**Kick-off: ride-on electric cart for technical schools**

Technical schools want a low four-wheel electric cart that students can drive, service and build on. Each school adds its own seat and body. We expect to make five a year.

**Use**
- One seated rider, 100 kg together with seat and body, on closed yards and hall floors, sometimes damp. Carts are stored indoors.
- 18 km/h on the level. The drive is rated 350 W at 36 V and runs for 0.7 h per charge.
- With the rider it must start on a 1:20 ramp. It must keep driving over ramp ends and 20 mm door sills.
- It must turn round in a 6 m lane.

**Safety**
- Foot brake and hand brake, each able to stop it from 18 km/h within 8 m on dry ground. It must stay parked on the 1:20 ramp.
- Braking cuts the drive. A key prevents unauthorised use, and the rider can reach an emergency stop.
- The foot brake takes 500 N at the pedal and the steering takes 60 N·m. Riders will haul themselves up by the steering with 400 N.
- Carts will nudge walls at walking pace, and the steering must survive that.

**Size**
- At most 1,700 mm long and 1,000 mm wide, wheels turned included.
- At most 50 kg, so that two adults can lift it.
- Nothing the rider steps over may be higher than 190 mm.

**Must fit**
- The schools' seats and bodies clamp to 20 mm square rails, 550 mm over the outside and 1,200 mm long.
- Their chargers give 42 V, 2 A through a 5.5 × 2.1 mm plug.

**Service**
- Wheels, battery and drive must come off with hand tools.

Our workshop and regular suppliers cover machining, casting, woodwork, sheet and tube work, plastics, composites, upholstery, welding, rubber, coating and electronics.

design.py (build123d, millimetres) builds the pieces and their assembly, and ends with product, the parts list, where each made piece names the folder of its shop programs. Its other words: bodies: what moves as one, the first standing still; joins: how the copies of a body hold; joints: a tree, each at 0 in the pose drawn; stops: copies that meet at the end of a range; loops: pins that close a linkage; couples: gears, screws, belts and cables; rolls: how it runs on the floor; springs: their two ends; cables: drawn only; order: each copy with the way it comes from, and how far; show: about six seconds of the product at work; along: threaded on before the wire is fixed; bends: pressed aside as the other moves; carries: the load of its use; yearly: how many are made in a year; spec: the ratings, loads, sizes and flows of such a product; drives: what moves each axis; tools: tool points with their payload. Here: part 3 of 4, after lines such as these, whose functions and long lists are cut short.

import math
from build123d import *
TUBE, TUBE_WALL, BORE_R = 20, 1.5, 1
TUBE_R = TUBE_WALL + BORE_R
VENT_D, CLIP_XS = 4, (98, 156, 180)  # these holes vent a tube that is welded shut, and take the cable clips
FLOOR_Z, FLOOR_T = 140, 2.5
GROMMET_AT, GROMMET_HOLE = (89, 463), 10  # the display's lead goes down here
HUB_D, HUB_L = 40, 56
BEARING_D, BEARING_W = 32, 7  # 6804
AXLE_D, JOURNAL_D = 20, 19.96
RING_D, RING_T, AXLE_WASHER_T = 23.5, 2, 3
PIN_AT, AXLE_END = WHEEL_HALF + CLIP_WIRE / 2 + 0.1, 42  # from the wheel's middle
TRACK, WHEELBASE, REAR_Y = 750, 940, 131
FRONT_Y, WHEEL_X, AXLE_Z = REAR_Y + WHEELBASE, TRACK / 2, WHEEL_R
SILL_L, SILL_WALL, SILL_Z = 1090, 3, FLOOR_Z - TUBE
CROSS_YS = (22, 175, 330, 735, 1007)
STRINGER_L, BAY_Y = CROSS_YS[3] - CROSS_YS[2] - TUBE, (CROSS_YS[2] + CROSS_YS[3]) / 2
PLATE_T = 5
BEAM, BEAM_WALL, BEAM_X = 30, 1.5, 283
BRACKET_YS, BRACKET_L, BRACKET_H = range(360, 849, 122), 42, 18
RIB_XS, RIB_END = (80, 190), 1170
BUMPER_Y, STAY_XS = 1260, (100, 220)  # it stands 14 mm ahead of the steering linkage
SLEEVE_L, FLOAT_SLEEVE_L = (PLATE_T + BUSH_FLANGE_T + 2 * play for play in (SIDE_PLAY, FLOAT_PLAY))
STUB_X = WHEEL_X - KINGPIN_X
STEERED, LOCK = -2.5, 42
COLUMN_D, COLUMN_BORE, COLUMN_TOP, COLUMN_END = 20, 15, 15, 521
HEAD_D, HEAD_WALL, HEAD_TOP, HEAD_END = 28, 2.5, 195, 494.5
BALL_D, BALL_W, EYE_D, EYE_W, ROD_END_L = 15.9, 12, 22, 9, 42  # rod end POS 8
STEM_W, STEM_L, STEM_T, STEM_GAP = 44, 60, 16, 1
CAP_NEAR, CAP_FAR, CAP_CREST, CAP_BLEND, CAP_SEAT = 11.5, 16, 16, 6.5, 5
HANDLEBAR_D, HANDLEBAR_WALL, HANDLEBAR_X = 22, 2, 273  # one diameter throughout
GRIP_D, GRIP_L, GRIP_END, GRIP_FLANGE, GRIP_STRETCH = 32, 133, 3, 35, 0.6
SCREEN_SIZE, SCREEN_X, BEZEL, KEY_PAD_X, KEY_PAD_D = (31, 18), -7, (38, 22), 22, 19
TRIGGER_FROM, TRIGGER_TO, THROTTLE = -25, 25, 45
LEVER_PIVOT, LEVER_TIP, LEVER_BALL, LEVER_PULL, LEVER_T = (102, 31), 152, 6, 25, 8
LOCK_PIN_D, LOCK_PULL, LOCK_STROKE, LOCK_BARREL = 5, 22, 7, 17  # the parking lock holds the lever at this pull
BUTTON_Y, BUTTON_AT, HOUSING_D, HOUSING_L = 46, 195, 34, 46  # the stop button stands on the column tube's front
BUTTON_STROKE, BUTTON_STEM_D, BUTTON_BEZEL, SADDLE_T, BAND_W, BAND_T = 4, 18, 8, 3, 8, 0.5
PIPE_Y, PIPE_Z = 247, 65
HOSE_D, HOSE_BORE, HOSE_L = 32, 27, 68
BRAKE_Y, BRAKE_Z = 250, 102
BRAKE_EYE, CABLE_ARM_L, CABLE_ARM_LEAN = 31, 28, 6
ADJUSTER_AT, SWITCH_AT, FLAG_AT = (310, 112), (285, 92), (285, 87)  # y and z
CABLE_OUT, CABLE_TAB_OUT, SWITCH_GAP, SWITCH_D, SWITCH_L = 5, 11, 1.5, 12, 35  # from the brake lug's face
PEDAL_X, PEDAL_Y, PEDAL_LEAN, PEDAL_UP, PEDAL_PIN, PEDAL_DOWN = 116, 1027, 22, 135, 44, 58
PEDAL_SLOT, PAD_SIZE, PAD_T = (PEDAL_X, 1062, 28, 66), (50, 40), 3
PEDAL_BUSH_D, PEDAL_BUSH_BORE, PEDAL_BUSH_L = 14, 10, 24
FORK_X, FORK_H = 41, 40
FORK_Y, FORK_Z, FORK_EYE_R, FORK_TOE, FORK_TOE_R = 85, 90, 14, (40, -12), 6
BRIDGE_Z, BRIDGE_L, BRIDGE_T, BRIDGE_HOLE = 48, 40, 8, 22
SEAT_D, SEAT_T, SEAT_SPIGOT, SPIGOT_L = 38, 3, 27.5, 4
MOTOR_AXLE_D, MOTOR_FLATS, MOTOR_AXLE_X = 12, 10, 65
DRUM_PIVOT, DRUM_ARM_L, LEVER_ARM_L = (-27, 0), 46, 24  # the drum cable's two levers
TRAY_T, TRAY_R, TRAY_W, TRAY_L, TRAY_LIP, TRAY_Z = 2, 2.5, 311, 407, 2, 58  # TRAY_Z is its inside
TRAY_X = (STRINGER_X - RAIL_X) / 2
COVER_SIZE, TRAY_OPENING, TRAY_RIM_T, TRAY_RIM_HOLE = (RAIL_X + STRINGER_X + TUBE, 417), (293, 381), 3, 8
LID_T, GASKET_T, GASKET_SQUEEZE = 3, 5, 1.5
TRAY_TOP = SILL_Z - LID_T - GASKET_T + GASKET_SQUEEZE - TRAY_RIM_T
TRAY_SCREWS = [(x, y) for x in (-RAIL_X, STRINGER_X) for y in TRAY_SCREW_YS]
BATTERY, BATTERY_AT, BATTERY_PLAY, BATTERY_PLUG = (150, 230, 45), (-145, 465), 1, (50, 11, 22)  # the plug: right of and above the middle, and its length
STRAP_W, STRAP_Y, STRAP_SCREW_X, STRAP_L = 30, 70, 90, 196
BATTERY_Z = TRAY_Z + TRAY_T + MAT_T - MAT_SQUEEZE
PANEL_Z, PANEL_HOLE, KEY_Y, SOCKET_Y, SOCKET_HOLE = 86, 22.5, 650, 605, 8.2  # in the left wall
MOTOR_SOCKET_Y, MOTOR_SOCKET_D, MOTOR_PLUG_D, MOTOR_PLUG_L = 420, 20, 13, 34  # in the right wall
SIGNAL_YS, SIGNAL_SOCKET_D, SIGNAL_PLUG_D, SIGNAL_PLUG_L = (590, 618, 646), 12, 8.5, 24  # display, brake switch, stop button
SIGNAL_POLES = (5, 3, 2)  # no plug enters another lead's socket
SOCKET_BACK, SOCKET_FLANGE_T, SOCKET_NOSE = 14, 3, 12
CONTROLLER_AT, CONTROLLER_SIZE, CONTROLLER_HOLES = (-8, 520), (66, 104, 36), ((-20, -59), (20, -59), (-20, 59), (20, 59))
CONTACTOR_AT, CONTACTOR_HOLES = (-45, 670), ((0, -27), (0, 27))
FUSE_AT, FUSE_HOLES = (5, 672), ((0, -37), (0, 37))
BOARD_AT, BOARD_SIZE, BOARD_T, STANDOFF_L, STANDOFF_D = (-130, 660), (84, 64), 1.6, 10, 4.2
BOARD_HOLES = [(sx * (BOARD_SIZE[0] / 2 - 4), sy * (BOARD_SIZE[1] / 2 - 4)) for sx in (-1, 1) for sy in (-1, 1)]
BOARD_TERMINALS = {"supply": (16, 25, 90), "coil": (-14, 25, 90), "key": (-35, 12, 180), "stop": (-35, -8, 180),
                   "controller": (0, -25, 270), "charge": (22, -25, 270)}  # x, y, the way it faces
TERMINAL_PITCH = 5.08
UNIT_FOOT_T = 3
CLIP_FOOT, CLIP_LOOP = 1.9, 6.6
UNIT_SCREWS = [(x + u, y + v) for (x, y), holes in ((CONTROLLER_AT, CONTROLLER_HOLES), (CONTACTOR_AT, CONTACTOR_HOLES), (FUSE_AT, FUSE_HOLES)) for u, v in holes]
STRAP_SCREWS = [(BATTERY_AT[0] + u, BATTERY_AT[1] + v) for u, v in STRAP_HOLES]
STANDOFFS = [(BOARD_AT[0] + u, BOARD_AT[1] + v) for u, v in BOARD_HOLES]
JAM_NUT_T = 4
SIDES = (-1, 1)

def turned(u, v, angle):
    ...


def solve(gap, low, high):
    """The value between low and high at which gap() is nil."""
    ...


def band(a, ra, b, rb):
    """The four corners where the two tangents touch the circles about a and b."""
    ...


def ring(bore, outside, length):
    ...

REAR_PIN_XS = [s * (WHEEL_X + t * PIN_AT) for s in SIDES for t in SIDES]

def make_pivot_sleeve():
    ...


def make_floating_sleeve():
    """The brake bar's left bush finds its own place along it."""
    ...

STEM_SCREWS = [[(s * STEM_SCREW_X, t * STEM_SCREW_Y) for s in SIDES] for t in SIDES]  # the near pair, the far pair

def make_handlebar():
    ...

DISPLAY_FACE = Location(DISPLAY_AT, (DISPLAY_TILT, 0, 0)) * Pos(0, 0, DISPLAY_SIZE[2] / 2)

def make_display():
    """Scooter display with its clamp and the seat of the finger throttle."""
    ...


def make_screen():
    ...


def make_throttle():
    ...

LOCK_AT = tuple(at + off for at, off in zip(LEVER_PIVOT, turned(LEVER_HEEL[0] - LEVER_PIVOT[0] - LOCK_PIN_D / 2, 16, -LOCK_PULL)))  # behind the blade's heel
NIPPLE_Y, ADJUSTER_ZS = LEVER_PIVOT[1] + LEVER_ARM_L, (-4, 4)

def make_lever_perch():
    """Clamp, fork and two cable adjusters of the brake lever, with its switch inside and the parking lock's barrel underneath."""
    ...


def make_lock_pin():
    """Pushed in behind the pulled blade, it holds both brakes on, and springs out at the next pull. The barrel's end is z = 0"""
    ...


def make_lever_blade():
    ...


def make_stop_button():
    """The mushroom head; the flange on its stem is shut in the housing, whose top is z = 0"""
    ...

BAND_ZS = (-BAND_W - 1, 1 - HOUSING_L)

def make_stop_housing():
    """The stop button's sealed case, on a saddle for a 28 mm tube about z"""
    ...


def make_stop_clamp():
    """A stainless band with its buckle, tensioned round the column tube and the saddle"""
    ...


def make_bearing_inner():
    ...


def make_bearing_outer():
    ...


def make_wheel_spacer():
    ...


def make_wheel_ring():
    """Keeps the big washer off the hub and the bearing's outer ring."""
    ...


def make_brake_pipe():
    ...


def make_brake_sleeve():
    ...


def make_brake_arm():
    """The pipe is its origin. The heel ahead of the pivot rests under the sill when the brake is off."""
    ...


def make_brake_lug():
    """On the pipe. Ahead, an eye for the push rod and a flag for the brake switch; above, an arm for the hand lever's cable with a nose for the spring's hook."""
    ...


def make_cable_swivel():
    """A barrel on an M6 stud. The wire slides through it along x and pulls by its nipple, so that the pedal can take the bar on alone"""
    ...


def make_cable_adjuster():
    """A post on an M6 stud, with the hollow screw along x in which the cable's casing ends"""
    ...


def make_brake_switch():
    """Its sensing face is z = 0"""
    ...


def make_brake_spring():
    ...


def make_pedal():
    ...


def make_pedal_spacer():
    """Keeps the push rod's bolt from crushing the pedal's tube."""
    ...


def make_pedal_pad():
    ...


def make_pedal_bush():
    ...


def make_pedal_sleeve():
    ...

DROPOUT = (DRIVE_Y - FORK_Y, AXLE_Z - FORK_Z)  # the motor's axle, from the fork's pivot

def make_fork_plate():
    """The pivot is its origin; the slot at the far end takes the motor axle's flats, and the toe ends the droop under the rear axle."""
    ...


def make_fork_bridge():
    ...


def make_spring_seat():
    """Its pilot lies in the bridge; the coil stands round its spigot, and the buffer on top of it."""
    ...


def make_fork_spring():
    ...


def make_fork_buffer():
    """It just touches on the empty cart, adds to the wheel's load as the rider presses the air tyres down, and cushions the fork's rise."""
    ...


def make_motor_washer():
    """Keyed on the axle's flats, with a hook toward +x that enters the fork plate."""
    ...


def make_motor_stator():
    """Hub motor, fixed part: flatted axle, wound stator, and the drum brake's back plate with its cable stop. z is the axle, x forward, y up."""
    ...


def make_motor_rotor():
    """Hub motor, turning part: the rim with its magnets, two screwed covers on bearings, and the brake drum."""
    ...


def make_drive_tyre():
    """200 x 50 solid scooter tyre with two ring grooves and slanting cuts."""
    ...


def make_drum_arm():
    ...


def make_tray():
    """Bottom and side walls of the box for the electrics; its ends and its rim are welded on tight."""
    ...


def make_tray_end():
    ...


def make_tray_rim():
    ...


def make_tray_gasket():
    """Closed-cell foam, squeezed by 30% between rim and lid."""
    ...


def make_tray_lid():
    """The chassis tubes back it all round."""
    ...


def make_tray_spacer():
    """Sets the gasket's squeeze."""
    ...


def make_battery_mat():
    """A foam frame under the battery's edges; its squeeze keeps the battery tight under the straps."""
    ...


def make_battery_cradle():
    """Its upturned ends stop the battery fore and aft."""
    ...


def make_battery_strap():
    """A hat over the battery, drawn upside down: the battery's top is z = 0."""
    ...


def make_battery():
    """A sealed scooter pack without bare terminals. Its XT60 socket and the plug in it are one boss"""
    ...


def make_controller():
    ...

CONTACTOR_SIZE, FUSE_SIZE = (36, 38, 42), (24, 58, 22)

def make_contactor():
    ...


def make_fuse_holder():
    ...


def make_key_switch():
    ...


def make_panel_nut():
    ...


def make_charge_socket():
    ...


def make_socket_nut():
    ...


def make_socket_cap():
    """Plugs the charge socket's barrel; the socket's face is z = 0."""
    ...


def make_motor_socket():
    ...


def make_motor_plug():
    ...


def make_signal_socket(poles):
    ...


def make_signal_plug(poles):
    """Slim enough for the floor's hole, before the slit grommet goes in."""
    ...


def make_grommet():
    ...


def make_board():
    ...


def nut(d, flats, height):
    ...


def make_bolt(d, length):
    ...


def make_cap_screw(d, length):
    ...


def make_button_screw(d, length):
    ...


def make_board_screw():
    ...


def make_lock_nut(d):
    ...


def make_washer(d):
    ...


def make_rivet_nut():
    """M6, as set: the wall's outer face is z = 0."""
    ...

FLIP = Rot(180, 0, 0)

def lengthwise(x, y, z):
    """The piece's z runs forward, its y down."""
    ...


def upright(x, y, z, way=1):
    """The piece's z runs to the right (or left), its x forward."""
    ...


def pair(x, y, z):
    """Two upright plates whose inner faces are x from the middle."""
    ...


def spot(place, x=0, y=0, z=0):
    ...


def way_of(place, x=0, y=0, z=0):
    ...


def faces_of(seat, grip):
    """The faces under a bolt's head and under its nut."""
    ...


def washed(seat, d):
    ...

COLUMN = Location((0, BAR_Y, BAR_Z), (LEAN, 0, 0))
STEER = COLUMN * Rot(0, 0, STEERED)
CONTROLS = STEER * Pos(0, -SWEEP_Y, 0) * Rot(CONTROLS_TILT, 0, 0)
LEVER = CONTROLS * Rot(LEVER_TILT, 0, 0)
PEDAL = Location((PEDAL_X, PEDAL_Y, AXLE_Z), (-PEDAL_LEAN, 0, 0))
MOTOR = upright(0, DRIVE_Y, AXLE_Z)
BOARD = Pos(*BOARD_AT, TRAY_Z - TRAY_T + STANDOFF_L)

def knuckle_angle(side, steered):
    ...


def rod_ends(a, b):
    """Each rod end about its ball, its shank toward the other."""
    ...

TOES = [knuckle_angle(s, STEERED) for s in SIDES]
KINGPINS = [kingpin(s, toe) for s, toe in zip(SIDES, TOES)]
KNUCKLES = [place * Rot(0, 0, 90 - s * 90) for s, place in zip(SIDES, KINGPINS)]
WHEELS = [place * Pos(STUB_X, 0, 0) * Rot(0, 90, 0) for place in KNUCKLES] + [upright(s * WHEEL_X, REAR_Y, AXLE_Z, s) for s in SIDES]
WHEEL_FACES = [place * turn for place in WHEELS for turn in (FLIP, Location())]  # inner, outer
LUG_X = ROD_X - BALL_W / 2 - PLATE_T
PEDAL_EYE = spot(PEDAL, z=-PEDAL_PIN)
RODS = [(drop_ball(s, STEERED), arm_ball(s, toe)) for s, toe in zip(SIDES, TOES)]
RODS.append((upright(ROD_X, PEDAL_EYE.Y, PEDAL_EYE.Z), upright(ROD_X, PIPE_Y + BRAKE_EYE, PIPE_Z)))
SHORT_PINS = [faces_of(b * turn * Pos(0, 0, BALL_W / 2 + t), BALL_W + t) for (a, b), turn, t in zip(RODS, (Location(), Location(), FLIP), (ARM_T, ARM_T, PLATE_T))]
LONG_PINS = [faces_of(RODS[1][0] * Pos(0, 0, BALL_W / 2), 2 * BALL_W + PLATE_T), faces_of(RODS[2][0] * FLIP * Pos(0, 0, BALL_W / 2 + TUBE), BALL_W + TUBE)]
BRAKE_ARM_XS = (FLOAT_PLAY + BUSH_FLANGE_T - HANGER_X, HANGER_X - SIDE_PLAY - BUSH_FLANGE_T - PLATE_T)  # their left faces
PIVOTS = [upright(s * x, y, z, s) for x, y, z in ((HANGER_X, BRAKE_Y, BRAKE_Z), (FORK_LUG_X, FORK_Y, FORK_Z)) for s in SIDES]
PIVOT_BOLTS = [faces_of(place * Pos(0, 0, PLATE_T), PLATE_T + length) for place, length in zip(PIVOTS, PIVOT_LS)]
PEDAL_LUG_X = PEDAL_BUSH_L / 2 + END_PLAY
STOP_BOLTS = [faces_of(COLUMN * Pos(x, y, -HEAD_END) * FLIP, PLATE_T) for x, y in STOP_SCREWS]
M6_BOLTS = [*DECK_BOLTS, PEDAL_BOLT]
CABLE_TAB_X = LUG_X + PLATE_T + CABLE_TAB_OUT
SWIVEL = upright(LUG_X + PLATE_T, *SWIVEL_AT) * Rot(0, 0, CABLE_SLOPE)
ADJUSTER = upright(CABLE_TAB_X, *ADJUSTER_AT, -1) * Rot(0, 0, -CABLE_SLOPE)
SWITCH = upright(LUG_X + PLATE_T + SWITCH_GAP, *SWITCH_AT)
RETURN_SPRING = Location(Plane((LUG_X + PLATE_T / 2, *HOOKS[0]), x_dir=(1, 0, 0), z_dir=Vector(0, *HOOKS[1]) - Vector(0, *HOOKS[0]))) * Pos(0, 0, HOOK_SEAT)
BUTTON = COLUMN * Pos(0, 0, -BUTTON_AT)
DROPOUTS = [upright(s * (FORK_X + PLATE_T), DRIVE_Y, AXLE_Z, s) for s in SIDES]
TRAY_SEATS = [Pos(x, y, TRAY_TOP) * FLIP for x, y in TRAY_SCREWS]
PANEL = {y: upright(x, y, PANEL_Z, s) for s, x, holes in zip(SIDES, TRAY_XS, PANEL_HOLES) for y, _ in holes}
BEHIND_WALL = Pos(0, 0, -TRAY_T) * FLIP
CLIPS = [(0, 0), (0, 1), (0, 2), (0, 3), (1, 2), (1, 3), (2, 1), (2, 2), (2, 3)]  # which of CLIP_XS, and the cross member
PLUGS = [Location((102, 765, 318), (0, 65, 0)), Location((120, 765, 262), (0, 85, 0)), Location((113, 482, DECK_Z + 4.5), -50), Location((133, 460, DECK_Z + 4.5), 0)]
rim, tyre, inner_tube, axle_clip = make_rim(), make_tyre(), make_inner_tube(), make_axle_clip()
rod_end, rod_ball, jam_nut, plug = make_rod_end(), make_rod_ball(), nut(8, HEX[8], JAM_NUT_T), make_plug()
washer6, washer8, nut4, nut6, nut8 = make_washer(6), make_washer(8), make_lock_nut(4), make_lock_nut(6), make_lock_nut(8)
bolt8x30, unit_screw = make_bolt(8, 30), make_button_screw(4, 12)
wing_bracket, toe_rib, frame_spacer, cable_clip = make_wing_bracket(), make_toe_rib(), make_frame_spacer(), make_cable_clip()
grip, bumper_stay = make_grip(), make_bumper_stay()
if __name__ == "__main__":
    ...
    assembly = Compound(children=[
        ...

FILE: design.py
        *[STEER * Pos(x, y, CAP_SEAT) * make_cap_screw(6, 20) for x, y in STEM_SCREWS[0]],  # Near stem screw
        *[STEER * Pos(x, y, -STEM_T) * FLIP * make_cap_screw(6, 25) for x, y in STEM_SCREWS[1]],  # Far stem screw
        STEER * make_handlebar(),  # Handlebar-1
        *[CONTROLS * upright(s * (HANDLEBAR_X + GRIP_END), 0, 0, -s) * Rot(0, 0, 180) * grip for s in SIDES],  # Grip
        CONTROLS * make_display(),  # Display-1
        CONTROLS * DISPLAY_FACE * Pos(SCREEN_X, 0, -1.8) * make_screen(),  # Screen-1
        CONTROLS * make_throttle(),  # Throttle-1
        LEVER * make_lever_perch(),  # Lever perch-1
        LEVER * make_lever_blade(),  # Lever blade-1
        LEVER * Pos(*LOCK_AT, -LOCK_BARREL) * make_lock_pin(),  # Lock pin-1
        BUTTON * make_stop_housing(),  # Stop housing-1
        BUTTON * Pos(0, BUTTON_Y, 0) * make_stop_button(),  # Stop button-1
        *[BUTTON * Pos(0, 0, z) * make_stop_clamp() for z in BAND_ZS],  # Stop clamp
        *[place * plug for place in PLUGS[:3]],  # Plug
        PLUGS[3] * plug,  # Pink plug-1

        *[place * rim for place in WHEELS],  # Rim
        *[place * tyre for place in WHEELS],  # Tyre
        *[place * inner_tube for place in WHEELS],  # Inner tube
        *[place * Pos(0, 0, HUB_L / 2 - BEARING_W) * make_bearing_outer() for place in WHEEL_FACES],  # Bearing outer
        *[place * Pos(0, 0, HUB_L / 2 - BEARING_W) * make_bearing_inner() for place in WHEEL_FACES],  # Bearing inner
        *[place * Pos(0, 0, BEARING_W - HUB_L / 2) * make_wheel_spacer() for place in WHEELS],  # Wheel spacer
        *[place * Pos(0, 0, HUB_L / 2) * make_wheel_ring() for place in WHEEL_FACES],  # Wheel ring
        *[place * Pos(0, 0, HUB_L / 2 + RING_T) * make_washer(20) for place in WHEEL_FACES],  # Axle washer
        *[place * Pos(STUB_X + PIN_AT, 0, 0) * axle_clip for place in KNUCKLES],  # Axle clip
        *[lengthwise(x, REAR_Y, AXLE_Z) * axle_clip for x in REAR_PIN_XS],  # Axle clip

        upright(0, PIPE_Y, PIPE_Z) * make_brake_pipe(),  # Brake pipe-1
        *[upright(s * (WHEEL_X - HOSE_L / 2), PIPE_Y, PIPE_Z, s) * make_brake_sleeve() for s in SIDES],  # Brake sleeve
        *[upright(x, PIPE_Y, PIPE_Z) * make_brake_arm() for x in BRAKE_ARM_XS],  # Brake arm
        upright(LUG_X, PIPE_Y, PIPE_Z) * make_brake_lug(),  # Brake lug-1
        RETURN_SPRING * make_brake_spring(),  # Brake spring-1
        SWIVEL * make_cable_swivel(),  # Cable swivel-1
        ADJUSTER * make_cable_adjuster(),  # Cable adjuster-1
        *[place * Pos(0, 0, -PLATE_T) * FLIP * nut6 for place in (SWIVEL, ADJUSTER)],  # Cable nut
        SWITCH * make_brake_switch(),  # Brake switch-1
        *[place * nut(SWITCH_D, 17, JAM_NUT_T) for place in faces_of(upright(CABLE_TAB_X + PLATE_T, *SWITCH_AT), PLATE_T)],  # Switch nut
        PIVOTS[0] * Pos(0, 0, -FLOAT_SLEEVE_L) * make_floating_sleeve(),  # Floating sleeve-1
        washed(PIVOT_BOLTS[0][0], 8) * make_bolt(8, 35),  # Long pivot bolt-1
        *[place * Pos(0, 0, -SLEEVE_L) * make_pivot_sleeve() for place in PIVOTS[1:]],  # Pivot sleeve
        *[washed(head, 8) * bolt8x30 for head, _ in PIVOT_BOLTS[1:]],  # Pivot bolt
        *[seat * washer8 for seats in PIVOT_BOLTS for seat in seats],  # Pivot washer
        *[washed(seat, 8) * nut8 for _, seat in PIVOT_BOLTS],  # Pivot nut
        PEDAL * make_pedal(),  # Pedal-1
        PEDAL * Location((0, -TUBE / 2, PEDAL_UP - PAD_SIZE[1] / 2 - 4), (90, 0, 0)) * make_pedal_pad(),  # Pedal pad-1
        upright(PEDAL_X - PEDAL_BUSH_L / 2, PEDAL_Y, AXLE_Z) * make_pedal_bush(),  # Pedal bush-1
        upright(PEDAL_X - PEDAL_LUG_X, PEDAL_Y, AXLE_Z) * make_pedal_sleeve(),  # Pedal sleeve-1
        upright(PEDAL_X - TUBE / 2, PEDAL_EYE.Y, PEDAL_EYE.Z) * make_pedal_spacer(),  # Pedal spacer-1

        *[place * make_fork_plate() for place in pair(FORK_X, FORK_Y, FORK_Z)],  # Fork plate
        Pos(0, CROSS_YS[0], BRIDGE_Z) * make_fork_bridge(),  # Fork bridge-1
        Pos(0, CROSS_YS[0], BRIDGE_Z + BRIDGE_T) * make_spring_seat(),  # Spring seat-1
        Pos(0, CROSS_YS[0], BRIDGE_Z + BRIDGE_T + SEAT_T) * make_fork_spring(),  # Fork spring-1
        Pos(0, CROSS_YS[0], BRIDGE_Z + BRIDGE_T + SEAT_T + SPIGOT_L) * make_fork_buffer(),  # Fork buffer-1
        MOTOR * make_motor_stator(),  # Motor stator-1
        MOTOR * make_motor_rotor(),  # Motor rotor-1
        MOTOR * make_drive_tyre(),  # Drive tyre-1
        MOTOR * Pos(*DRUM_PIVOT, 34.2) * make_drum_arm(),  # Drum arm-1
        *[place * make_motor_washer() for place in DROPOUTS],  # Motor washer
        *[washed(place, 12) * make_lock_nut(12) for place in DROPOUTS],  # Motor nut

        Location() * make_tray(),  # Tray-1
        *[Location((TRAY_X, BAY_Y + s * (TRAY_L / 2 - TRAY_LIP), TRAY_Z), 90 - s * 90) * Rot(90, 0, 0) * make_tray_end() for s in SIDES],  # Tray end
        Pos(TRAY_X, BAY_Y, TRAY_TOP) * make_tray_rim(),  # Tray rim-1
        Pos(TRAY_X, BAY_Y, TRAY_TOP + TRAY_RIM_T) * make_tray_gasket(),  # Tray gasket-1
        Pos(TRAY_X, BAY_Y, SILL_Z - LID_T) * make_tray_lid(),  # Tray lid-1
        *[Pos(x, y, TRAY_TOP + TRAY_RIM_T) * make_tray_spacer() for x, y in TRAY_SCREWS],  # Tray spacer
        *[Pos(x, y, SILL_Z) * FLIP * make_rivet_nut() for x, y in TRAY_SCREWS],  # Rivet nut
        *[place * washer6 for place in TRAY_SEATS],  # Tray washer
        *[washed(place, 6) * make_button_screw(6, 25) for place in TRAY_SEATS],  # Tray screw
        Pos(*BATTERY_AT, TRAY_Z + TRAY_T) * make_battery_cradle(),  # Battery cradle-1
        Pos(*BATTERY_AT, TRAY_Z + TRAY_T) * make_battery_mat(),  # Battery mat-1
        Pos(*BATTERY_AT, BATTERY_Z + BATTERY[2] / 2) * make_battery(),  # Battery-1
        *[Pos(BATTERY_AT[0], BATTERY_AT[1] + s * STRAP_Y, BATTERY_Z + BATTERY[2]) * FLIP * make_battery_strap() for s in SIDES],  # Battery strap
        *[Pos(x, y, TRAY_Z - TRAY_T) * FLIP * make_button_screw(4, 16) for x, y in STRAP_SCREWS],  # Strap screw
        *[Pos(x, y, TRAY_Z + 2 * TRAY_T) * nut4 for x, y in STRAP_SCREWS],  # Strap nut
        Pos(*CONTROLLER_AT, TRAY_Z) * make_controller(),  # Controller-1
        Pos(*CONTACTOR_AT, TRAY_Z) * make_contactor(),  # Contactor-1
        Pos(*FUSE_AT, TRAY_Z) * make_fuse_holder(),  # Fuse holder-1
        *[Pos(x, y, TRAY_Z - TRAY_T) * FLIP * unit_screw for x, y in UNIT_SCREWS],  # Unit screw
        *[Pos(x, y, TRAY_Z + UNIT_FOOT_T) * nut4 for x, y in UNIT_SCREWS],  # Unit nut
        *[Pos(x, y, TRAY_Z - TRAY_T) * ring(3, STANDOFF_D, STANDOFF_L) for x, y in STANDOFFS],  # Standoff
        BOARD * make_board(),  # Interlock board-1
        *[BOARD * Pos(x, y, BOARD_T) * make_board_screw() for x, y in BOARD_HOLES],  # Board screw
        PANEL[KEY_Y] * make_key_switch(),  # Key switch-1
        PANEL[KEY_Y] * BEHIND_WALL * make_panel_nut(),  # Panel nut-1
        PANEL[SOCKET_Y] * make_charge_socket(),  # Charge socket-1
        PANEL[SOCKET_Y] * BEHIND_WALL * make_socket_nut(),  # Socket nut-1
        PANEL[SOCKET_Y] * Pos(0, 0, 2) * make_socket_cap(),  # Socket cap-1
        PANEL[MOTOR_SOCKET_Y] * make_motor_socket(),  # Motor socket-1
        PANEL[MOTOR_SOCKET_Y] * BEHIND_WALL * nut(MOTOR_SOCKET_D, 24, 5),  # Motor socket nut-1
        PANEL[MOTOR_SOCKET_Y] * make_motor_plug(),  # Motor plug-1
        PANEL[SIGNAL_YS[0]] * make_signal_socket(SIGNAL_POLES[0]),  # Signal socket-1
        PANEL[SIGNAL_YS[1]] * make_signal_socket(SIGNAL_POLES[1]),  # Sensor socket-1
        PANEL[SIGNAL_YS[2]] * make_signal_socket(SIGNAL_POLES[2]),  # Interlock socket-1
        *[PANEL[y] * BEHIND_WALL * nut(SIGNAL_SOCKET_D, 17, 5) for y in SIGNAL_YS],  # Signal socket nut
        PANEL[SIGNAL_YS[0]] * make_signal_plug(SIGNAL_POLES[0]),  # Signal plug-1
        PANEL[SIGNAL_YS[1]] * make_signal_plug(SIGNAL_POLES[1]),  # Sensor plug-1
        PANEL[SIGNAL_YS[2]] * make_signal_plug(SIGNAL_POLES[2]),  # Interlock plug-1
        Pos(*GROMMET_AT, FLOOR_Z) * make_grommet(),  # Grommet-1
        *[Pos(CLIP_XS[i], CROSS_YS[k], SILL_Z) * cable_clip for i, k in CLIPS],  # Cable clip
    ])


# ================================================================ The product
def some(name, *numbers):
    return [f"{name}-{n}" for n in numbers]


def every(name, count):
    return some(name, *range(1, count + 1))


def put(copies, way, travel=60):
    return {"put": [copies] if isinstance(copies, str) else copies, "from": list(way), "travel": travel}


def group(name, steps, way=None, travel=60, path=None):
    return [{"group": name, "steps": steps}, {"put": ["@" + name], "path": path} if path else put("@" + name, way, travel)]


def bolting(seats, bolt, nut_name, washers=(), travel=80):
    """The steps for one bolt: its washers, the bolt, its nut."""
    out, back = (way_of(seat, z=1) for seat in seats)
    return [*(put(washer, way, travel) for washer, way in zip(washers, (out, back))), put(bolt, out, travel), put(nut_name, back, travel)]


def m6_bolting(k, bolt):
    return bolting(M6_BOLTS[k], bolt, f"M6 nut-{k + 1}", some("M6 washer", 2 * k + 1, 2 * k + 2))


def made(name, material, finish, **more):
    return name, {"folder": name.lower().replace(" ", "_"), "material": material, "finish": finish, **more}


def bought(name, what, finish=None, **more):
    return name, {"bought": what, **({"finish": finish} if finish else {}), **more}


def thread(male, d, pitch, start, end):
    return {"male": male, "d": d, "pitch": pitch, "from": start, "to": end}


def lead(d, finish, *stretches):
    """A cable through points; each stretch is a body and the points that move with it."""
    points = [(body, Vector(p)) for body, *run in stretches for p in run]
    before = [None, *((b[1] - a[1]).normalized() for a, b in zip(points, points[1:]))]
    ways = [(a + b).normalized() if a and b else a or b for a, b in zip(before, [*before[1:], None])]
    return {"d": d, "finish": finish, "through": [[body, list(p), list(way)] for (body, p), way in zip(points, ways)]}


def terminal(name, pole):
    """A wire's last two points: ahead of a board terminal, and in it."""
    x, y, facing = BOARD_TERMINALS[name]
    return [spot(BOARD * Location((x, y, BOARD_T + 4), facing), out, (pole - 1.5) * TERMINAL_PITCH) for out in (13, 0)]


def fork_gap(edge, point, angle):
    """How far a point (y, z) of the chassis lies from an edge of the fork plate, when the fork has turned by this angle."""
    a, b = (Vector(corner) for corner in edge)
    return abs((Vector(turned(point[0] - FORK_Y, point[1] - FORK_Z, -angle)) - a).cross((b - a).normalized()).Z)


X, Y, Z = Vector(1, 0, 0), Vector(0, 1, 0), Vector(0, 0, 1)
UP_COLUMN = way_of(COLUMN, z=1)
HANDS = ("left", "right")
WHEEL_NAMES = [f"{hand} {end} wheel" for end in ("front", "rear") for hand in HANDS]
ROD_NAMES = ("left tie rod", "right tie rod", "push rod")
LOCKS = [sorted(knuckle_angle(s, way * LOCK) - toe for way in SIDES) for s, toe in zip(SIDES, TOES)]

FORK_RISE = solve(lambda a: fork_gap(band((0, 0), FORK_EYE_R, DROPOUT, FORK_H / 2)[:2], (CROSS_YS[0] - TUBE / 2 + TUBE_R, SILL_Z + TUBE_R), -a) - TUBE_R, 0, 10)
FORK_DROOP = solve(lambda a: fork_gap(band((0, 0), FORK_EYE_R, FORK_TOE, FORK_TOE_R)[2:], (REAR_Y, AXLE_Z), a) - AXLE_D / 2, 0, 12)
PEDAL_ON = solve(lambda a: turned(FRONT_Y - BEAM / 2 + TUBE_R - PEDAL_Y, BEAM / 2 - TUBE_R, PEDAL_LEAN + a)[0] - TUBE_R - TUBE / 2, 0, 40)
BRAKE_ON = solve(lambda a: (Vector(turned(PEDAL_EYE.Y - PEDAL_Y, PEDAL_EYE.Z - AXLE_Z, -PEDAL_ON)) + Vector(PEDAL_Y - BRAKE_Y, AXLE_Z - BRAKE_Z)
                            - Vector(turned(PIPE_Y + BRAKE_EYE - BRAKE_Y, PIPE_Z - BRAKE_Z, -a))).length
                 - (RODS[2][0].position - RODS[2][1].position).length, 0, 40)

STEEL, BRONZE, GREY, BLACK, ZINC = "structural steel S355", "phosphor bronze", "#aab4bd paint", "black plastic", "zinc steel"
TURNING_STEEL = "free-cutting steel 11SMnPb30"
TROLLEY_WHEEL = "pneumatic trolley wheel 200 x 50, 75 kg, for 6804 bearings"
HUB_MOTOR = "brushless hub motor 36 V 350 W, 200 x 50 tyre, Hall sensors and drum brake"
DISPLAY = "scooter display 36 V with Hall finger throttle, 22 mm clamp"
BRAKE_LEVER = "twin-cable brake lever with parking lock, return spring and cut-off switch, 22 mm clamp"
STOP_BUTTON = "latching stop button, one break contact 3 A, in a sealed housing with a saddle for 28 mm tube"
ROD_END = "rod end POS 8, M8 male"
SIGNALS = ("Signal", "Sensor", "Interlock")  # the sockets and plugs of the display, the brake switch and the stop button
SIGNAL_SOCKETS, SIGNAL_PLUGS = ([f"{name} {half}-1" for name in SIGNALS] for half in ("socket", "plug"))
GREY_STEEL = ("Side rail", "Cross tube", "Left sill", "Right sill", "Left stringer", "Right stringer", "Foot stringer", "Axle beam", "Kingpin plate",
              "Axle hanger", "Fork lug", "Rear axle", "Column strut", "Column tube", "Column foot", "Stop plate", "Pedal lug", "Floor tab", "Spring tab",
              "Spring post", "Kingpin", "Steering arm", "Drop arm", "Drop hub", "Brake pipe", "Brake arm", "Brake lug", "Pedal", "Pedal pad",
              "Wing bracket", "Toe rib", "Frame spacer", "Bumper", "Bumper stay", "Cable tab")

PIECES = dict([
    made("Floor", "aluminium 5052-H32", "aluminium"),
    *(made(name, STEEL, GREY) for name in GREY_STEEL),
    made("Knuckle", "steel C45", GREY),
    *(made(name, STEEL, "#2e3033 paint") for name in ("Fork plate", "Fork bridge")),
    made("Column", STEEL, ZINC),
    *(made(name, TURNING_STEEL, ZINC) for name in ("Collar", "Tie rod", "Push rod", "Pivot sleeve", "Pedal sleeve", "Pedal spacer", "Wheel spacer", "Wheel ring", "Spring seat")),
    *(made(name, BRONZE, "bronze") for name in ("Kingpin bush", "Flanged bush", "Pedal bush")),
    made("Column bush", "acetal (POM)", "#b9bcbf plastic"),
    *(made(name, "aluminium 6061-T6", "#26282b paint") for name in ("Stem", "Stem cap")),
    made("Handlebar", STEEL, "black paint"),
    made("Brake sleeve", "rubber CR", "black rubber"),
    *(made(name, "spring steel", "blackened steel") for name in ("Brake spring", "Fork spring")),
    *(made(name, "aluminium 5052-H32", "aluminium") for name in ("Tray", "Tray end", "Tray rim", "Battery cradle", "Battery strap")),
    made("Tray spacer", "aluminium 6061-T6", "aluminium"),
    made("Tray lid", "ABS V0", BLACK),
    *(made(name, "foam", "dark grey foam") for name in ("Tray gasket", "Battery mat")),
    made("Interlock board", "FR4", "green plastic"),
    made("Floating sleeve", TURNING_STEEL, ZINC),
    bought("Rim", TROLLEY_WHEEL, "#c4121c plastic", material="PP", grams=130),
    bought("Tyre", TROLLEY_WHEEL, "black rubber", material="rubber NR", grams=420),
    bought("Inner tube", TROLLEY_WHEEL, "black rubber", material="rubber NR", grams=80),
    bought("Bearing outer", "BEARING 6804"), bought("Bearing inner", "BEARING 6804"),
    bought("Axle washer", "ISO7089 M20"),
    bought("Axle clip", "R-clip 3 mm for a 20 mm axle", ZINC, material="spring steel", grams=6, flexible=True),
    bought("Cross pin", "spring pin ISO 8752 6 x 24", "blackened steel", material="spring steel", grams=3),
    *(bought(name, "spring pin ISO 8752 6 x 30", "blackened steel", material="spring steel", grams=4) for name in ("Drop pin", "Stem pin")),
    bought("Rod end", ROD_END, ZINC, material="steel C45", grams=27, threads=[thread(True, 8, 1.25, [17, 0, 0], [ROD_END_L, 0, 0])]),
    bought("Rod ball", ROD_END, "chrome", material="bearing steel 100Cr6", grams=9),
    bought("Motor stator", HUB_MOTOR, "blackened steel", material="steel C45", grams=1500,
           threads=[thread(True, MOTOR_AXLE_D, 1.25, [0, 0, s * MOTOR_AXLE_X], [0, 0, s * (FORK_X + 2)]) for s in SIDES]),
    bought("Motor rotor", HUB_MOTOR, "black paint", material="aluminium A380", grams=1050),
    bought("Drive tyre", HUB_MOTOR, "black rubber", material="rubber NR", grams=520),
    bought("Drum arm", HUB_MOTOR, ZINC, material="mild steel S235", grams=22),
    bought("Motor washer", "hooked washer for a 12 mm hub motor axle with 10 mm flats", ZINC, material="steel C45", grams=8),
    bought("Fork buffer", "elastomer spring ISO 10069-1, 20 x 50, polyurethane 90 Shore A", "#b5482a plastic", material="TPU", grams=16),
    bought("Display", DISPLAY, "#2b2d33 plastic", material="ABS", grams=85),
    bought("Screen", DISPLAY, "#6d7873 plastic", material="acrylic", grams=2),
    bought("Throttle", DISPLAY, "#2b2d33 plastic", material="ABS", grams=12),
    bought("Lever perch", BRAKE_LEVER, "black paint", material="aluminium A380", grams=60),
    bought("Lever blade", BRAKE_LEVER, "aluminium", material="aluminium A380", grams=42),
    bought("Lock pin", BRAKE_LEVER, ZINC, material="steel C45", grams=4),
    bought("Cable swivel", "brake cable swivel, M6 stud", ZINC, material="steel C45", grams=9, threads=[thread(True, 6, 1, [0, 0, -3], [0, 0, -14])]),
    bought("Cable adjuster", "brake cable stop with adjuster, M6 stud", ZINC, material="steel C45", grams=14, threads=[thread(True, 6, 1, [0, 0, -3], [0, 0, -14])]),
    bought("Brake switch", "sealed inductive switch M12 x 1, 5 V, range 4 mm, with lead", "chrome", material="brass C360", grams=22,
           threads=[thread(True, SWITCH_D, 1, [0, 0, 0], [0, 0, SWITCH_L - 4])]),
    bought("Switch nut", "panel nut M12 x 1", "chrome", material="brass C360", grams=4, threads=[thread(False, SWITCH_D, 1, [0, 0, 0], [0, 0, JAM_NUT_T])]),
    bought("Grip", "handlebar grip 22 x 133", "black rubber", material="rubber EPDM", grams=60),
    bought("Tube cap", "ribbed plug for 20 x 20 x 1.5 tube", BLACK, material="LDPE", grams=2),
    bought("Sill cap", "ribbed plug for 20 x 20 x 3 tube", BLACK, material="LDPE", grams=2),
    bought("Plug", "keyed lead plug, JST SM", BLACK, material="PA6", grams=2),
    bought("Pink plug", "keyed lead plug, 2.8 mm blade", "#b0407f plastic", material="PA6", grams=2),
    bought("Battery", "sealed lithium-ion scooter battery 36 V 12 Ah, 25 A, with protection board and thermistor, 150 x 230 x 45", BLACK, material="ABS", grams=3000),
    bought("Controller", "brushless motor controller 36 V 17 A with brake cut-off and start interlock", "aluminium", material="aluminium 6063-T6", grams=260),
    bought("Contactor", "DC contactor 50 A, coil 36 V 3 W", BLACK, material="PBT-GF30 V0", grams=120),
    bought("Fuse holder", "MIDI fuse holder with fuse 30 A 58 V", BLACK, material="PA6-GF30 V0", grams=45),
    bought("Stop button", STOP_BUTTON, "red plastic", material="PA6", grams=18),
    bought("Stop housing", STOP_BUTTON, BLACK, material="PA6", grams=55),
    bought("Stop clamp", "stainless band clamp with buckle, 8 x 0.5", "stainless steel", material="stainless steel 304", grams=4, flexible=True),
    bought("Key switch", "sealed key switch 22 mm, one make contact 3 A", "chrome", material="zinc", grams=55, threads=[thread(True, 22, 1.5, [0, 0, 0], [0, 0, -14])]),
    bought("Panel nut", "panel nut M22 x 1.5", BLACK, material="PA6", grams=2, threads=[thread(False, 22, 1.5, [0, 0, 0], [0, 0, 5])]),
    bought("Charge socket", "JACK 5.5x2.1"), bought("Socket nut", "ISO4035 M8x1"),
    bought("Socket cap", "dust cap for a 5.5 mm charge socket", "black rubber", material="rubber EPDM", grams=1),
    *(piece for name, what, d, grams in (("Motor", "9-pole, 20 A", MOTOR_SOCKET_D, 16),
                                         *((name, f"{poles}-pole, 2 A", SIGNAL_SOCKET_D, 5) for name, poles in zip(SIGNALS, SIGNAL_POLES))) for piece in (
        bought(f"{name} socket", f"keyed, sealed panel socket M{d} with leads, {what}", BLACK, material="PA6", grams=grams,
               threads=[thread(True, d, 1.5, [0, 0, 0], [0, 0, -SOCKET_BACK])]),
        bought(f"{name} plug", f"keyed, sealed plug moulded on its lead, {what}", BLACK, material="PVC", grams=grams / 2))),
    *(bought(f"{name} socket nut", f"panel nut M{d} x 1.5", BLACK, material="PA6", grams=1, threads=[thread(False, d, 1.5, [0, 0, 0], [0, 0, 5])])
      for name, d in (("Motor", MOTOR_SOCKET_D), ("Signal", SIGNAL_SOCKET_D))),
    bought("Grommet", "slit cable grommet for a 10 mm hole", "black rubber", material="rubber EPDM", grams=1),
    bought("Rivet nut", "blind rivet nut M6", ZINC, material="cold-heading steel C10C", grams=4, threads=[thread(False, 6, 1, [0, 0, -4], [0, 0, -13])]),
    bought("Cable clip", "push-in cable tie for a 4 mm hole", BLACK, material="PA6", grams=1, flexible=True),
    *(bought(name, size) for name, size in {
        "Frame bolt": "ISO4017 M6x55", "Corner bolt": "ISO4017 M6x35", "Tab bolt": "ISO4017 M6x20", "Pedal bolt": "ISO4017 M6x50", "Stem bolt": "ISO4762 M6x30",
        "Cable nut": "ISO7040 M6", "M6 washer": "ISO7089 M6", "M6 nut": "ISO7040 M6", "Set screw": "ISO4026 M6x6", "Stop screw": "ISO4762 M8x16",
        "Stop nut": "ISO7040 M8", "Jam nut": "ISO4035 M8", "Rod bolt": "ISO4017 M8x35", "Lug bolt": "ISO4017 M8x30", "Rod nut": "ISO7040 M8",
        "Pivot bolt": "ISO4017 M8x30", "Long pivot bolt": "ISO4017 M8x35", "Pivot washer": "ISO7089 M8", "Pivot nut": "ISO7040 M8", "Motor nut": "ISO10511 M12x1.25",
        "Tray washer": "ISO7089 M6", "Tray screw": "ISO7380 M6x25", "Unit screw": "ISO7380 M4x12", "Unit nut": "ISO10511 M4", "Standoff": "STANDOFF M3x10",
        "Strap screw": "ISO7380 M4x16", "Strap nut": "ISO10511 M4", "Board screw": "ISO7045 M3x6"}.items()),
    bought("Near stem screw", "ISO4762 M6x20", "blackened steel"), bought("Far stem screw", "ISO4762 M6x25", "blackened steel"),
    bought("Long rod bolt", "ISO7380 M8x45", ZINC),
])

BODIES = {
    "frame": ["Floor-1"],
    "column": ["Column-1", "Collar-1", "Set screw-1", "Drop arm-1", "Drop hub-1", "Drop pin-1", "Long rod bolt-1", "Rod nut-4", *some("Rod ball", 1, 3),
               "Stem-1", "Stem cap-1", "Stem bolt-1", "Stem pin-1", *every("Near stem screw", 2), *every("Far stem screw", 2), "Handlebar-1",
               *every("Grip", 2), "Display-1", "Screen-1", "Lever perch-1"],
    **{f"{hand} knuckle": [*(f"{name}-{n}" for name in ("Knuckle", "Kingpin", "Cross pin", "Steering arm", "Rod bolt", "Rod nut", "Wheel spacer", "Axle clip")),
                           f"Rod ball-{2 * n}", *(f"{name}-{k}" for name in ("Bearing inner", "Wheel ring", "Axle washer") for k in (2 * n - 1, 2 * n))]
       for n, hand in enumerate(HANDS, 1)},
    **{name: [rod, *some("Rod end", 2 * n - 1, 2 * n), *some("Jam nut", 2 * n - 1, 2 * n)]
       for n, (name, rod) in enumerate(zip(ROD_NAMES, ("Tie rod-1", "Tie rod-2", "Push rod-1")), 1)},
    **{name: [f"Rim-{n}", f"Tyre-{n}", f"Inner tube-{n}", *some("Bearing outer", 2 * n - 1, 2 * n)] for n, name in enumerate(WHEEL_NAMES, 1)},
    "fork": [*every("Fork plate", 2), "Fork bridge-1", "Spring seat-1", *some("Flanged bush", 3, 4), "Motor stator-1", *every("Motor washer", 2), *every("Motor nut", 2)],
    "drive wheel": ["Motor rotor-1", "Drive tyre-1"],
    "drum arm": ["Drum arm-1"],
    "brake bar": ["Brake pipe-1", *every("Brake sleeve", 2), *every("Brake arm", 2), "Brake lug-1", *some("Flanged bush", 1, 2), "Rod ball-6", "Lug bolt-1", "Rod nut-3",
                  "Cable swivel-1", "Cable nut-1"],
    "pedal": ["Pedal-1", "Pedal pad-1", "Pedal bush-1", "Pedal spacer-1", "Tube cap-5", "Rod ball-5", "Long rod bolt-2", "Rod nut-5"],
    "brake lever": ["Lever blade-1"],
    "parking lock": ["Lock pin-1"],
    "stop button": ["Stop button-1"],
    "socket cap": ["Socket cap-1"],
    "throttle": ["Throttle-1"],
}

SILLS, BRACKETS, RIBS = ("Left sill-1", "Right sill-1"), every("Wing bracket", 2 * len(BRACKET_YS)), every("Toe rib", 2 * len(RIB_XS))
STAYS = every("Bumper stay", 2 * len(STAY_XS))
WELDS = [  # MIG, the tray TIG; the frame spacers' welds and those over the tray's lid are dressed flush
    *zip(every("Frame spacer", 10), (*every("Side rail", 2) * 3, *SILLS * 2)),
    *((end, rail) for end in some("Cross tube", 1, 2) for rail in every("Side rail", 2)),
    *((cross, sill_name) for cross in some("Cross tube", 3, 4, 5, 6, 7) for sill_name in SILLS),
    *((stringer, cross) for stringer in ("Left stringer-1", "Right stringer-1") for cross in some("Cross tube", 5, 6)),
    *((stringer, cross) for stringer in every("Foot stringer", 2) for cross in some("Cross tube", 6, 7)),
    *((plate, "Axle beam-1") for plate in every("Kingpin plate", 4)), *zip(every("Kingpin plate", 2), SILLS), *zip(every("Axle hanger", 2), SILLS),
    *((lug, cross) for lug in every("Fork lug", 2) for cross in some("Cross tube", 3, 4)), *(("Rear axle-1", plate) for plate in (*every("Axle hanger", 2), *every("Fork lug", 2))),
    *((bracket, SILLS[k // len(BRACKET_YS)]) for k, bracket in enumerate(BRACKETS)), *((rib, under) for rib in RIBS for under in ("Cross tube-7", "Axle beam-1")),
    ("Column strut-1", "Cross tube-7"), ("Column strut-1", "Column tube-1"), ("Column foot-1", "Axle beam-1"), ("Column foot-1", "Column tube-1"),
    ("Stop plate-1", "Column tube-1"), *((lug, "Axle beam-1") for lug in every("Pedal lug", 2)), ("Floor tab-1", "Cross tube-7"),
    ("Spring tab-1", "Cross tube-4"), ("Spring post-1", "Cross tube-3"), *zip(every("Steering arm", 2), every("Kingpin", 2)), ("Drop arm-1", "Drop hub-1"),
    *((plate, "Brake pipe-1") for plate in (*every("Brake arm", 2), "Brake lug-1")), ("Pedal pad-1", "Pedal-1"),
    *(("Fork bridge-1", plate) for plate in every("Fork plate", 2)), ("Cable tab-1", "Cross tube-5"),
    *((stay, end) for stay in STAYS for end in ("Axle beam-1", "Bumper-1")),
    ("Tray rim-1", "Tray-1"), *((end, other) for end in every("Tray end", 2) for other in ("Tray-1", "Tray rim-1"))]
PRESSED = [
    *zip(every("Tube cap", 7), (*every("Side rail", 2) * 2, "Pedal-1", "Bumper-1", "Bumper-1")), *zip(every("Sill cap", 4), SILLS * 2),
    *zip(every("Kingpin bush", 4), every("Kingpin plate", 4)), *zip(every("Flanged bush", 4), (*every("Brake arm", 2), *every("Fork plate", 2))),
    *((bush_name, "Column tube-1") for bush_name in every("Column bush", 2)), ("Pedal bush-1", "Pedal-1"), ("Pedal spacer-1", "Pedal-1"),
    *zip(every("Cross pin", 2), every("Knuckle", 2)), ("Drop pin-1", "Drop hub-1"), *((grip, "Handlebar-1") for grip in every("Grip", 2)),
    *((f"Bearing outer-{k}", f"Rim-{(k + 1) // 2}") for k in range(1, 9)),
    *((standoff, "Tray-1") for standoff in every("Standoff", 4)), ("Stem pin-1", "Stem-1"), ("Fork buffer-1", "Spring post-1"),
    ("Motor plug-1", "Motor socket-1"), *zip(SIGNAL_PLUGS, SIGNAL_SOCKETS)]
# The screws that have no lock nut (stem, collar, tray, board) are set with thread locker, and those through the tray's bottom with sealant, which are no joins here
JOINS = [
    *([a, b, "weld"] for a, b in WELDS), *([a, b, "press"] for a, b in PRESSED),
    *([f"Rivet nut-{k}", "Left sill-1" if k < 4 else "Right stringer-1", "crimp"] for k in range(1, 7)),
    *([f"Axle clip-{k}", holder, "snap"] for k, holder in enumerate((*every("Knuckle", 2), *["Rear axle-1"] * 4), 1)),
    *([name, "Handlebar-1", "clamp"] for name in ("Stem cap-1", "Display-1", "Lever perch-1")),  # the controls' own clamp screws are left out
    *([f"Cable clip-{n}", f"Cross tube-{k + 3}", "snap"] for n, (_, k) in enumerate(CLIPS, 1)),
    ["Stem-1", "Column-1", "clamp"], *([clamp, held, "clamp"] for clamp in every("Stop clamp", 2) for held in ("Column tube-1", "Stop housing-1")),
    *([hose, "Brake pipe-1", "glue"] for hose in every("Brake sleeve", 2)),
    ["Tray gasket-1", "Tray rim-1", "glue"], ["Battery cradle-1", "Battery mat-1", "glue"]]


def hinge(name, on, at, axis, moves=None, **more):
    return {"name": name, "type": "hinge", "on": on, "moves": moves or name, "at": list(at), "axis": list(axis), **more}


JOINTS = [
    hinge("steering", "frame", COLUMN.position, UP_COLUMN, "column", range=[-LOCK - STEERED, LOCK - STEERED], holds_by="hand"),
    *(hinge(f"{hand} kingpin", "frame", place.position, Z, f"{hand} knuckle", range=lock) for hand, place, lock in zip(HANDS, KINGPINS, LOCKS)),
    *({"name": name, "type": "ball", "on": "column", "moves": name, "at": list(a.position), "axis": list(way_of(a, z=1))} for name, (a, b) in zip(ROD_NAMES[:2], RODS)),
    *(hinge(name, on, place.position, way_of(place, z=s)) for name, on, place, s in zip(WHEEL_NAMES, ("left knuckle", "right knuckle", "frame", "frame"), WHEELS, SIDES * 2)),
    # The drive wheel rises 34 mm and droops 38 mm: it follows the foot and the crest of a 1:10 ramp, or a 25 mm sill.
    hinge("fork", "frame", (0, FORK_Y, FORK_Z), X, range=[-FORK_RISE, FORK_DROOP]),
    hinge("drive wheel", "fork", MOTOR.position, X),
    # The sleeves touch the tyres after a third of the pedal's travel, and dent them 8 mm before it meets the axle beam.
    hinge("pedal", "frame", PEDAL.position, X, range=[-PEDAL_ON, 0]),
    hinge("push rod", "pedal", RODS[2][0].position, X),  # both of its ends are ball joints
    hinge("brake bar", "frame", (0, BRAKE_Y, BRAKE_Z), X, range=[-BRAKE_ON, 0]),
    hinge("brake lever", "column", spot(LEVER, *LEVER_PIVOT), way_of(LEVER, z=-1), range=[0, LEVER_PULL], holds_by="hand"),
    {"name": "parking lock", "type": "slide", "on": "column", "moves": "parking lock", "at": list(spot(LEVER, *LOCK_AT, -LOCK_BARREL)),
     "axis": list(way_of(LEVER, z=1)), "range": [0, LOCK_STROKE], "after": {"brake lever": LOCK_PULL + 1}, "holds_by": "hand"},
    {"name": "stop button", "type": "slide", "on": "frame", "moves": "stop button", "at": list(spot(BUTTON, y=BUTTON_Y)), "axis": list(-UP_COLUMN),
     "range": [0, BUTTON_STROKE], "holds_by": ["Stop button-1", "Stop housing-1"]},
    {"name": "socket cap", "type": "slide", "on": "frame", "moves": "socket cap", "at": list(PANEL[SOCKET_Y].position), "axis": list(-X),
     "range": [0, 20], "loose": True},  # it is pulled out for charging
    hinge("drum arm", "fork", spot(MOTOR, *DRUM_PIVOT, 36), X, range=[0, LEVER_PULL * LEVER_ARM_L / DRUM_ARM_L]),
    hinge("throttle", "column", spot(CONTROLS, 115), way_of(CONTROLS, x=1), range=[0, THROTTLE], holds_by="hand")]  # it and the lever spring back


def rod_steps(n, rod):
    ends = rod_ends(*RODS[n - 1])
    return [{"put": [rod]}, *(step for k, end in zip((2 * n - 1, 2 * n), ends) for step in group(
        f"rod end {k}", [{"put": [f"Rod end-{k}", f"Rod ball-{k}"]}, put(f"Jam nut-{k}", way_of(end, x=1), 30)], way_of(end, x=-1), 30))]


def wheel_steps(n):
    out, inner, outer = way_of(WHEELS[n - 1], z=1), 2 * n - 1, 2 * n
    bearing = lambda k: [f"Bearing outer-{k}", f"Bearing inner-{k}"]
    return [put(f"Axle washer-{inner}", out, 90), put(f"Wheel ring-{inner}", out, 90),
            *group(WHEEL_NAMES[n - 1], [{"put": [f"Rim-{n}", f"Tyre-{n}", f"Inner tube-{n}"]}, put(bearing(inner), -out, 20),
                                        put(f"Wheel spacer-{n}", out), put(bearing(outer), out, 20)], out, 100),
            put(f"Wheel ring-{outer}", out, 20), put(f"Axle washer-{outer}", out, 20)]


def pivot_steps(k):
    sleeve_name, bolt = (f"Pivot sleeve-{k - 1}", f"Pivot bolt-{k - 1}") if k > 1 else ("Floating sleeve-1", "Long pivot bolt-1")
    return [put(sleeve_name, way_of(PIVOTS[k - 1], z=-1), 15),
            *bolting(PIVOT_BOLTS[k - 1], bolt, f"Pivot nut-{k}", some("Pivot washer", 2 * k - 1, 2 * k), 35)]


OVER_BUMPER = [[0, 24, 0], [0, 0, 80]]
ORDER = [
    # The chassis is welded in a jig and coated.
    {"put": ["Left sill-1"]}, put(some("Cross tube", 3, 4, 5, 6, 7), Z), put("Right sill-1", X), put(some("Frame spacer", 7, 8, 9, 10), Z, 25),
    put(["Left stringer-1", "Right stringer-1", *every("Foot stringer", 2)], Z),
    *group("front axle", [{"put": ["Axle beam-1"]}, put(some("Kingpin plate", 1, 2), Z), put(some("Kingpin plate", 3, 4), -Z), put(every("Pedal lug", 2), -Y),
                          put(STAYS, Y), put("Bumper-1", Y)], -Z),
    put([*every("Axle hanger", 2), *every("Fork lug", 2), "Spring post-1", "Spring tab-1", "Cable tab-1"], -Z, 80), put("Floor tab-1", Z),
    put([*BRACKETS, *RIBS], Z, 30), put("Rear axle-1", X, 2 * WHEEL_X + 50),
    put("Column strut-1", Z), put("Column foot-1", Y), put("Column tube-1", UP_COLUMN, HEAD_END - HEAD_TOP), put("Stop plate-1", -UP_COLUMN, 20),
    put(every("Rivet nut", 6), -Z, 20), put(some("Sill cap", 1, 2), -Y, 20), put(some("Sill cap", 3, 4), Y, 20), put("Tube cap-6", -X, 20), put("Tube cap-7", X, 20),
    put(every("Cable clip", len(CLIPS)), -Z, 15),
    # Steering
    *({"put": [f"Kingpin bush-{k}"], "path": [[0, 0, z], [s * 50, 0, 0]]} for k, (z, s) in enumerate(((z, s) for z in (-8, 8) for s in SIDES), 1)),
    *(step for n, (s, hand) in enumerate(zip(SIDES, HANDS), 1) for step in (
        put(f"Knuckle-{n}", X * s), *group(f"{hand} kingpin", [{"put": [f"Kingpin-{n}"]}, put(f"Steering arm-{n}", Z, 15)], Z),
        put(f"Cross pin-{n}", way_of(KINGPINS[n - 1], y=-1), 30))),
    put("Column bush-1", UP_COLUMN, 30), put("Column bush-2", -UP_COLUMN, 30),
    *(step for n, seats in enumerate(STOP_BOLTS, 1) for step in bolting(seats, f"Stop screw-{n}", f"Stop nut-{n}", travel=25)),
    *group("column", [{"put": ["Column-1"]}, put("Collar-1", UP_COLUMN, HEAD_TOP), put("Set screw-1", way_of(STEER, y=1), 10)], UP_COLUMN, COLUMN_END - HEAD_TOP + 20),
    *group(ROD_NAMES[1], rod_steps(2, "Tie rod-2"), path=OVER_BUMPER),
    *group("drop arm", [{"put": ["Drop hub-1"]}, put("Drop arm-1", UP_COLUMN, 10)], path=[list(UP_COLUMN * -26), [0, -20, -80]]),
    put("Drop pin-1", way_of(STEER, x=1), 35),
    *group(ROD_NAMES[0], rod_steps(1, "Tie rod-1"), path=OVER_BUMPER),
    *(step for n in (1, 2) for step in bolting(SHORT_PINS[n - 1], f"Rod bolt-{n}", f"Rod nut-{n}")), *bolting(LONG_PINS[0], "Long rod bolt-1", "Rod nut-4"),
    # Brake bar and drive fork
    put("Cable adjuster-1", -X, 20), put("Cable nut-2", X, 20),
    *group("brake switch", [{"put": ["Brake switch-1"]}, put("Switch nut-1", -X, 25)], X, 25), put("Switch nut-2", -X, 15),
    *group("brake bar", [{"put": ["Brake pipe-1"]}, put("Brake lug-1", X, 320), put("Brake arm-1", -X, 180), put("Brake arm-2", X, 180),
                         put("Flanged bush-1", -X, 12), put("Flanged bush-2", X, 12), put("Brake sleeve-1", -X, 90), put("Brake sleeve-2", X, 90),
                         put("Cable swivel-1", X, 20), put("Cable nut-1", -X, 20)], -Z, 100),
    *pivot_steps(1), *pivot_steps(2), put("Brake spring-1", -Z, 70), put("Fork buffer-1", -Z, 40), put("Fork spring-1", -Z, 70),
    *group("fork", [{"put": ["Fork bridge-1"]}, put("Fork plate-1", -X), put("Fork plate-2", X), put("Flanged bush-3", -X, 12), put("Flanged bush-4", X, 12),
                    put("Spring seat-1", Z, 12)], -Z, 80),
    *pivot_steps(3), *pivot_steps(4),
    # Deck
    put("Floor-1", UP_COLUMN, 440),
    *group("top frame", [{"put": ["Side rail-1"]}, put(some("Cross tube", 1, 2), X), put("Side rail-2", X), put(every("Frame spacer", 6), Z, 25),
                         put(some("Tube cap", 1, 2), -Y, 20), put(some("Tube cap", 3, 4), Y, 20)], Z, 340),
    *(step for k, bolt in enumerate((*every("Frame bolt", 4), *every("Corner bolt", 2), "Tab bolt-1")) for step in m6_bolting(k, bolt)),
    *group("pedal", [{"put": ["Pedal-1"]}, put("Pedal pad-1", way_of(PEDAL, y=-1), 10), put("Tube cap-5", way_of(PEDAL, z=1), 20),
                     put(["Pedal bush-1", "Pedal spacer-1"], X, 30), put("Pedal sleeve-1", X, 30)], way_of(PEDAL, z=1), 130),
    *m6_bolting(7, "Pedal bolt-1"), *group("push rod", rod_steps(3, "Push rod-1"), -Z),
    *bolting(SHORT_PINS[2], "Lug bolt-1", "Rod nut-3", travel=35), *bolting(LONG_PINS[1], "Long rod bolt-2", "Rod nut-5", travel=50),
    # Handlebar
    put(["Stop housing-1", "Stop button-1"], way_of(COLUMN, y=1), 30), {"put": every("Stop clamp", 2), "in_place": "opened"},
    put("Stem-1", UP_COLUMN, 40), put(["Stem pin-1", "Stem bolt-1"], way_of(STEER, y=-1), 40), put("Handlebar-1", UP_COLUMN, 30), put("Stem cap-1", UP_COLUMN, 30),
    put(every("Near stem screw", 2), UP_COLUMN, 30), put(every("Far stem screw", 2), -UP_COLUMN, 30),
    put(["Lever perch-1", "Lever blade-1", "Lock pin-1"], way_of(STEER, x=1), 220), put(["Display-1", "Screen-1", "Throttle-1"], way_of(STEER, x=1), 220),
    put("Grip-1", way_of(STEER, x=-1), 140), put("Grip-2", way_of(STEER, x=1), 140),
    # Wheels
    put(some("Axle clip", 3, 5), Y, 40), *(step for n in range(1, 5) for step in wheel_steps(n)), put(some("Axle clip", 1, 2), Z, 40), put(some("Axle clip", 4, 6), Y, 40),
    # The motor comes with its left washer and nut captive on its lead.
    put(["Motor stator-1", "Motor rotor-1", "Drive tyre-1", "Drum arm-1"], -Y, 140),
    *(put(f"{name}-{n}", X * s, 25) for name in ("Motor washer", "Motor nut") for n, s in enumerate(SIDES, 1)),
    # The tray is welded, filled, wired and closed on the bench, and screwed on from below; every lead plugs in from outside.
    *group("tray", [
        {"put": ["Tray-1"]}, put(every("Tray end", 2), Z), put("Tray rim-1", Z, 15), put(every("Standoff", 4), -Z, 15),
        put(["Key switch-1", "Charge socket-1"], -X, 50), put(["Panel nut-1", "Socket nut-1"], X, 45), put("Socket cap-1", -X, 15),
        put(["Motor socket-1", *SIGNAL_SOCKETS], X, 30), put(["Motor socket nut-1", *every("Signal socket nut", 3)], -X, 25),
        put(["Controller-1", "Contactor-1", "Fuse holder-1", "Interlock board-1"], Z, 70), put(every("Unit screw", len(UNIT_SCREWS)), -Z, 15),
        put(every("Unit nut", len(UNIT_SCREWS)), Z, 15), put(every("Board screw", 4), Z, 15),
        put("Battery cradle-1", Z, 70), put("Battery mat-1", Z, 70), put("Battery-1", Z, 70), put(every("Battery strap", 2), Z, 70),
        put(every("Strap screw", 4), -Z, 20), put(every("Strap nut", 4), Z, 15),
        put("Tray gasket-1", Z, 15), put(every("Tray spacer", 6), Z, 15), put("Tray lid-1", Z, 15)], -Z, 40),
    put(every("Tray washer", 6), -Z, 15), put(every("Tray screw", 6), -Z, 30),
    put([*every("Plug", 3), "Pink plug-1"], Z, 20), put(["Motor plug-1", *SIGNAL_PLUGS], X, 20), put("Grommet-1", Z, 10)]

# Supply: 36 V, 17 A peak from a sealed 12 Ah lithium-ion pack, through its plug, the 30 A fuse and the contactor to the controller (4 mm2).
# Control rail: 36 V, 0.1 A from behind the fuse to the interlock board, then through its 1 A fuse, the key switch and the stop button (by its lead down
#   the column) to the controller's ignition lead, the precharge resistor and the contactor's coil. The stop button drops the contactor, which cuts the drive.
# 5 V, 60 mA from the controller: the motor's three Hall sensors (in the motor cable, with the phases), the throttle and the brake lever's switch
#   (in the display's lead), and the brake switch, which cuts the motor as soon as the pedal or the lever moves the brake bar.
# Charging: 42 V, 2 A from the socket through the board's 3.15 A fuse and a diode, which leaves the socket dead without a charger.
RED, WIRE = "red plastic", "black rubber"
FUSE_IN, FUSE_OUT = ((FUSE_AT[0], FUSE_AT[1] + y, TRAY_Z + FUSE_SIZE[2] + 5) for y in (-15, 15))
STUD_IN, STUD_OUT, COIL_A, COIL_B = ((CONTACTOR_AT[0] + x, CONTACTOR_AT[1] + y, TRAY_Z + CONTACTOR_SIZE[2] + 7) for y in (7, -11) for x in (9, -9))


def socket(x, z, end=1):
    """A lead's last two points: ahead of an end face of the controller, and in it."""
    return [(CONTROLLER_AT[0] + x, CONTROLLER_AT[1] + end * (CONTROLLER_SIZE[1] / 2 + out), TRAY_Z + z) for out in (16, 0)]


def clipped(i, k):
    """A cable's way backward through a clip."""
    return [(CLIP_XS[i], CROSS_YS[k] + out, SILL_Z - CLIP_FOOT - CLIP_LOOP / 2) for out in (12, -8)]


def panel_pin(y, depth, aside=0):
    """A wire's first two points: at the back of a unit in the tray's wall, and clear of it."""
    return [spot(PANEL[y], aside, 0, -depth - out) for out in (0, 10)]


def plugged(y, length=SIGNAL_PLUG_L):
    """A lead's last two points: ahead of its plug at the tray, and in it."""
    return [spot(PANEL[y], z=SOCKET_FLANGE_T + length + out) for out in (12, 0)]


def pole(way):
    """A wire's first two points at the battery's plug; the right one is plus."""
    x, z, length = BATTERY_PLUG
    return [(BATTERY_AT[0] + x + 3.6 * way, BATTERY_AT[1] + BATTERY[1] / 2 + length + out, BATTERY_Z + BATTERY[2] / 2 + z) for out in (0, 10)]


def from_lever(z, *frame):
    """A brake cable's stretches from the lever's blade down the right of the column."""
    return [("brake lever", spot(LEVER, LEVER_PIVOT[0] - 2, NIPPLE_Y, z / 4)),
            ("column", spot(LEVER, 66, NIPPLE_Y, z), spot(LEVER, 46, NIPPLE_Y + 3, z), spot(STEER, 28, 10 + z, -110)),
            ("frame", spot(COLUMN, 24, 18 + z, -200), spot(COLUMN, 18, 20 + z, -270), *frame)]


DISPLAY_Y, SWITCH_Y, STOP_Y = SIGNAL_YS
CABLES = [
    # The display's lead hangs from the handlebar, lies along the floor and goes down to the tray.
    lead(4, WIRE, ("column", spot(CONTROLS, 98, -33, 16), spot(CONTROLS, 100, -44, -2)),
         ("frame", (101, 768, 378), (93, 766, 340), (102, 765, 318), (106, 764, 296), (93, 762, 268), (102, 762, 234), (116, 758, 184), (122, 742, 154), (124, 716, 146.5),
          (113, 666, 146), (79, 604, 146), (55, 546, 146), (68, 506, 147), (80, 484, 158), (88, 467, 156), (*GROMMET_AT, 142), (*GROMMET_AT, 124),
          (90, 472, 106), (100, 510, 92), (110, 556, 86), (108, 580, 86), *plugged(DISPLAY_Y))),
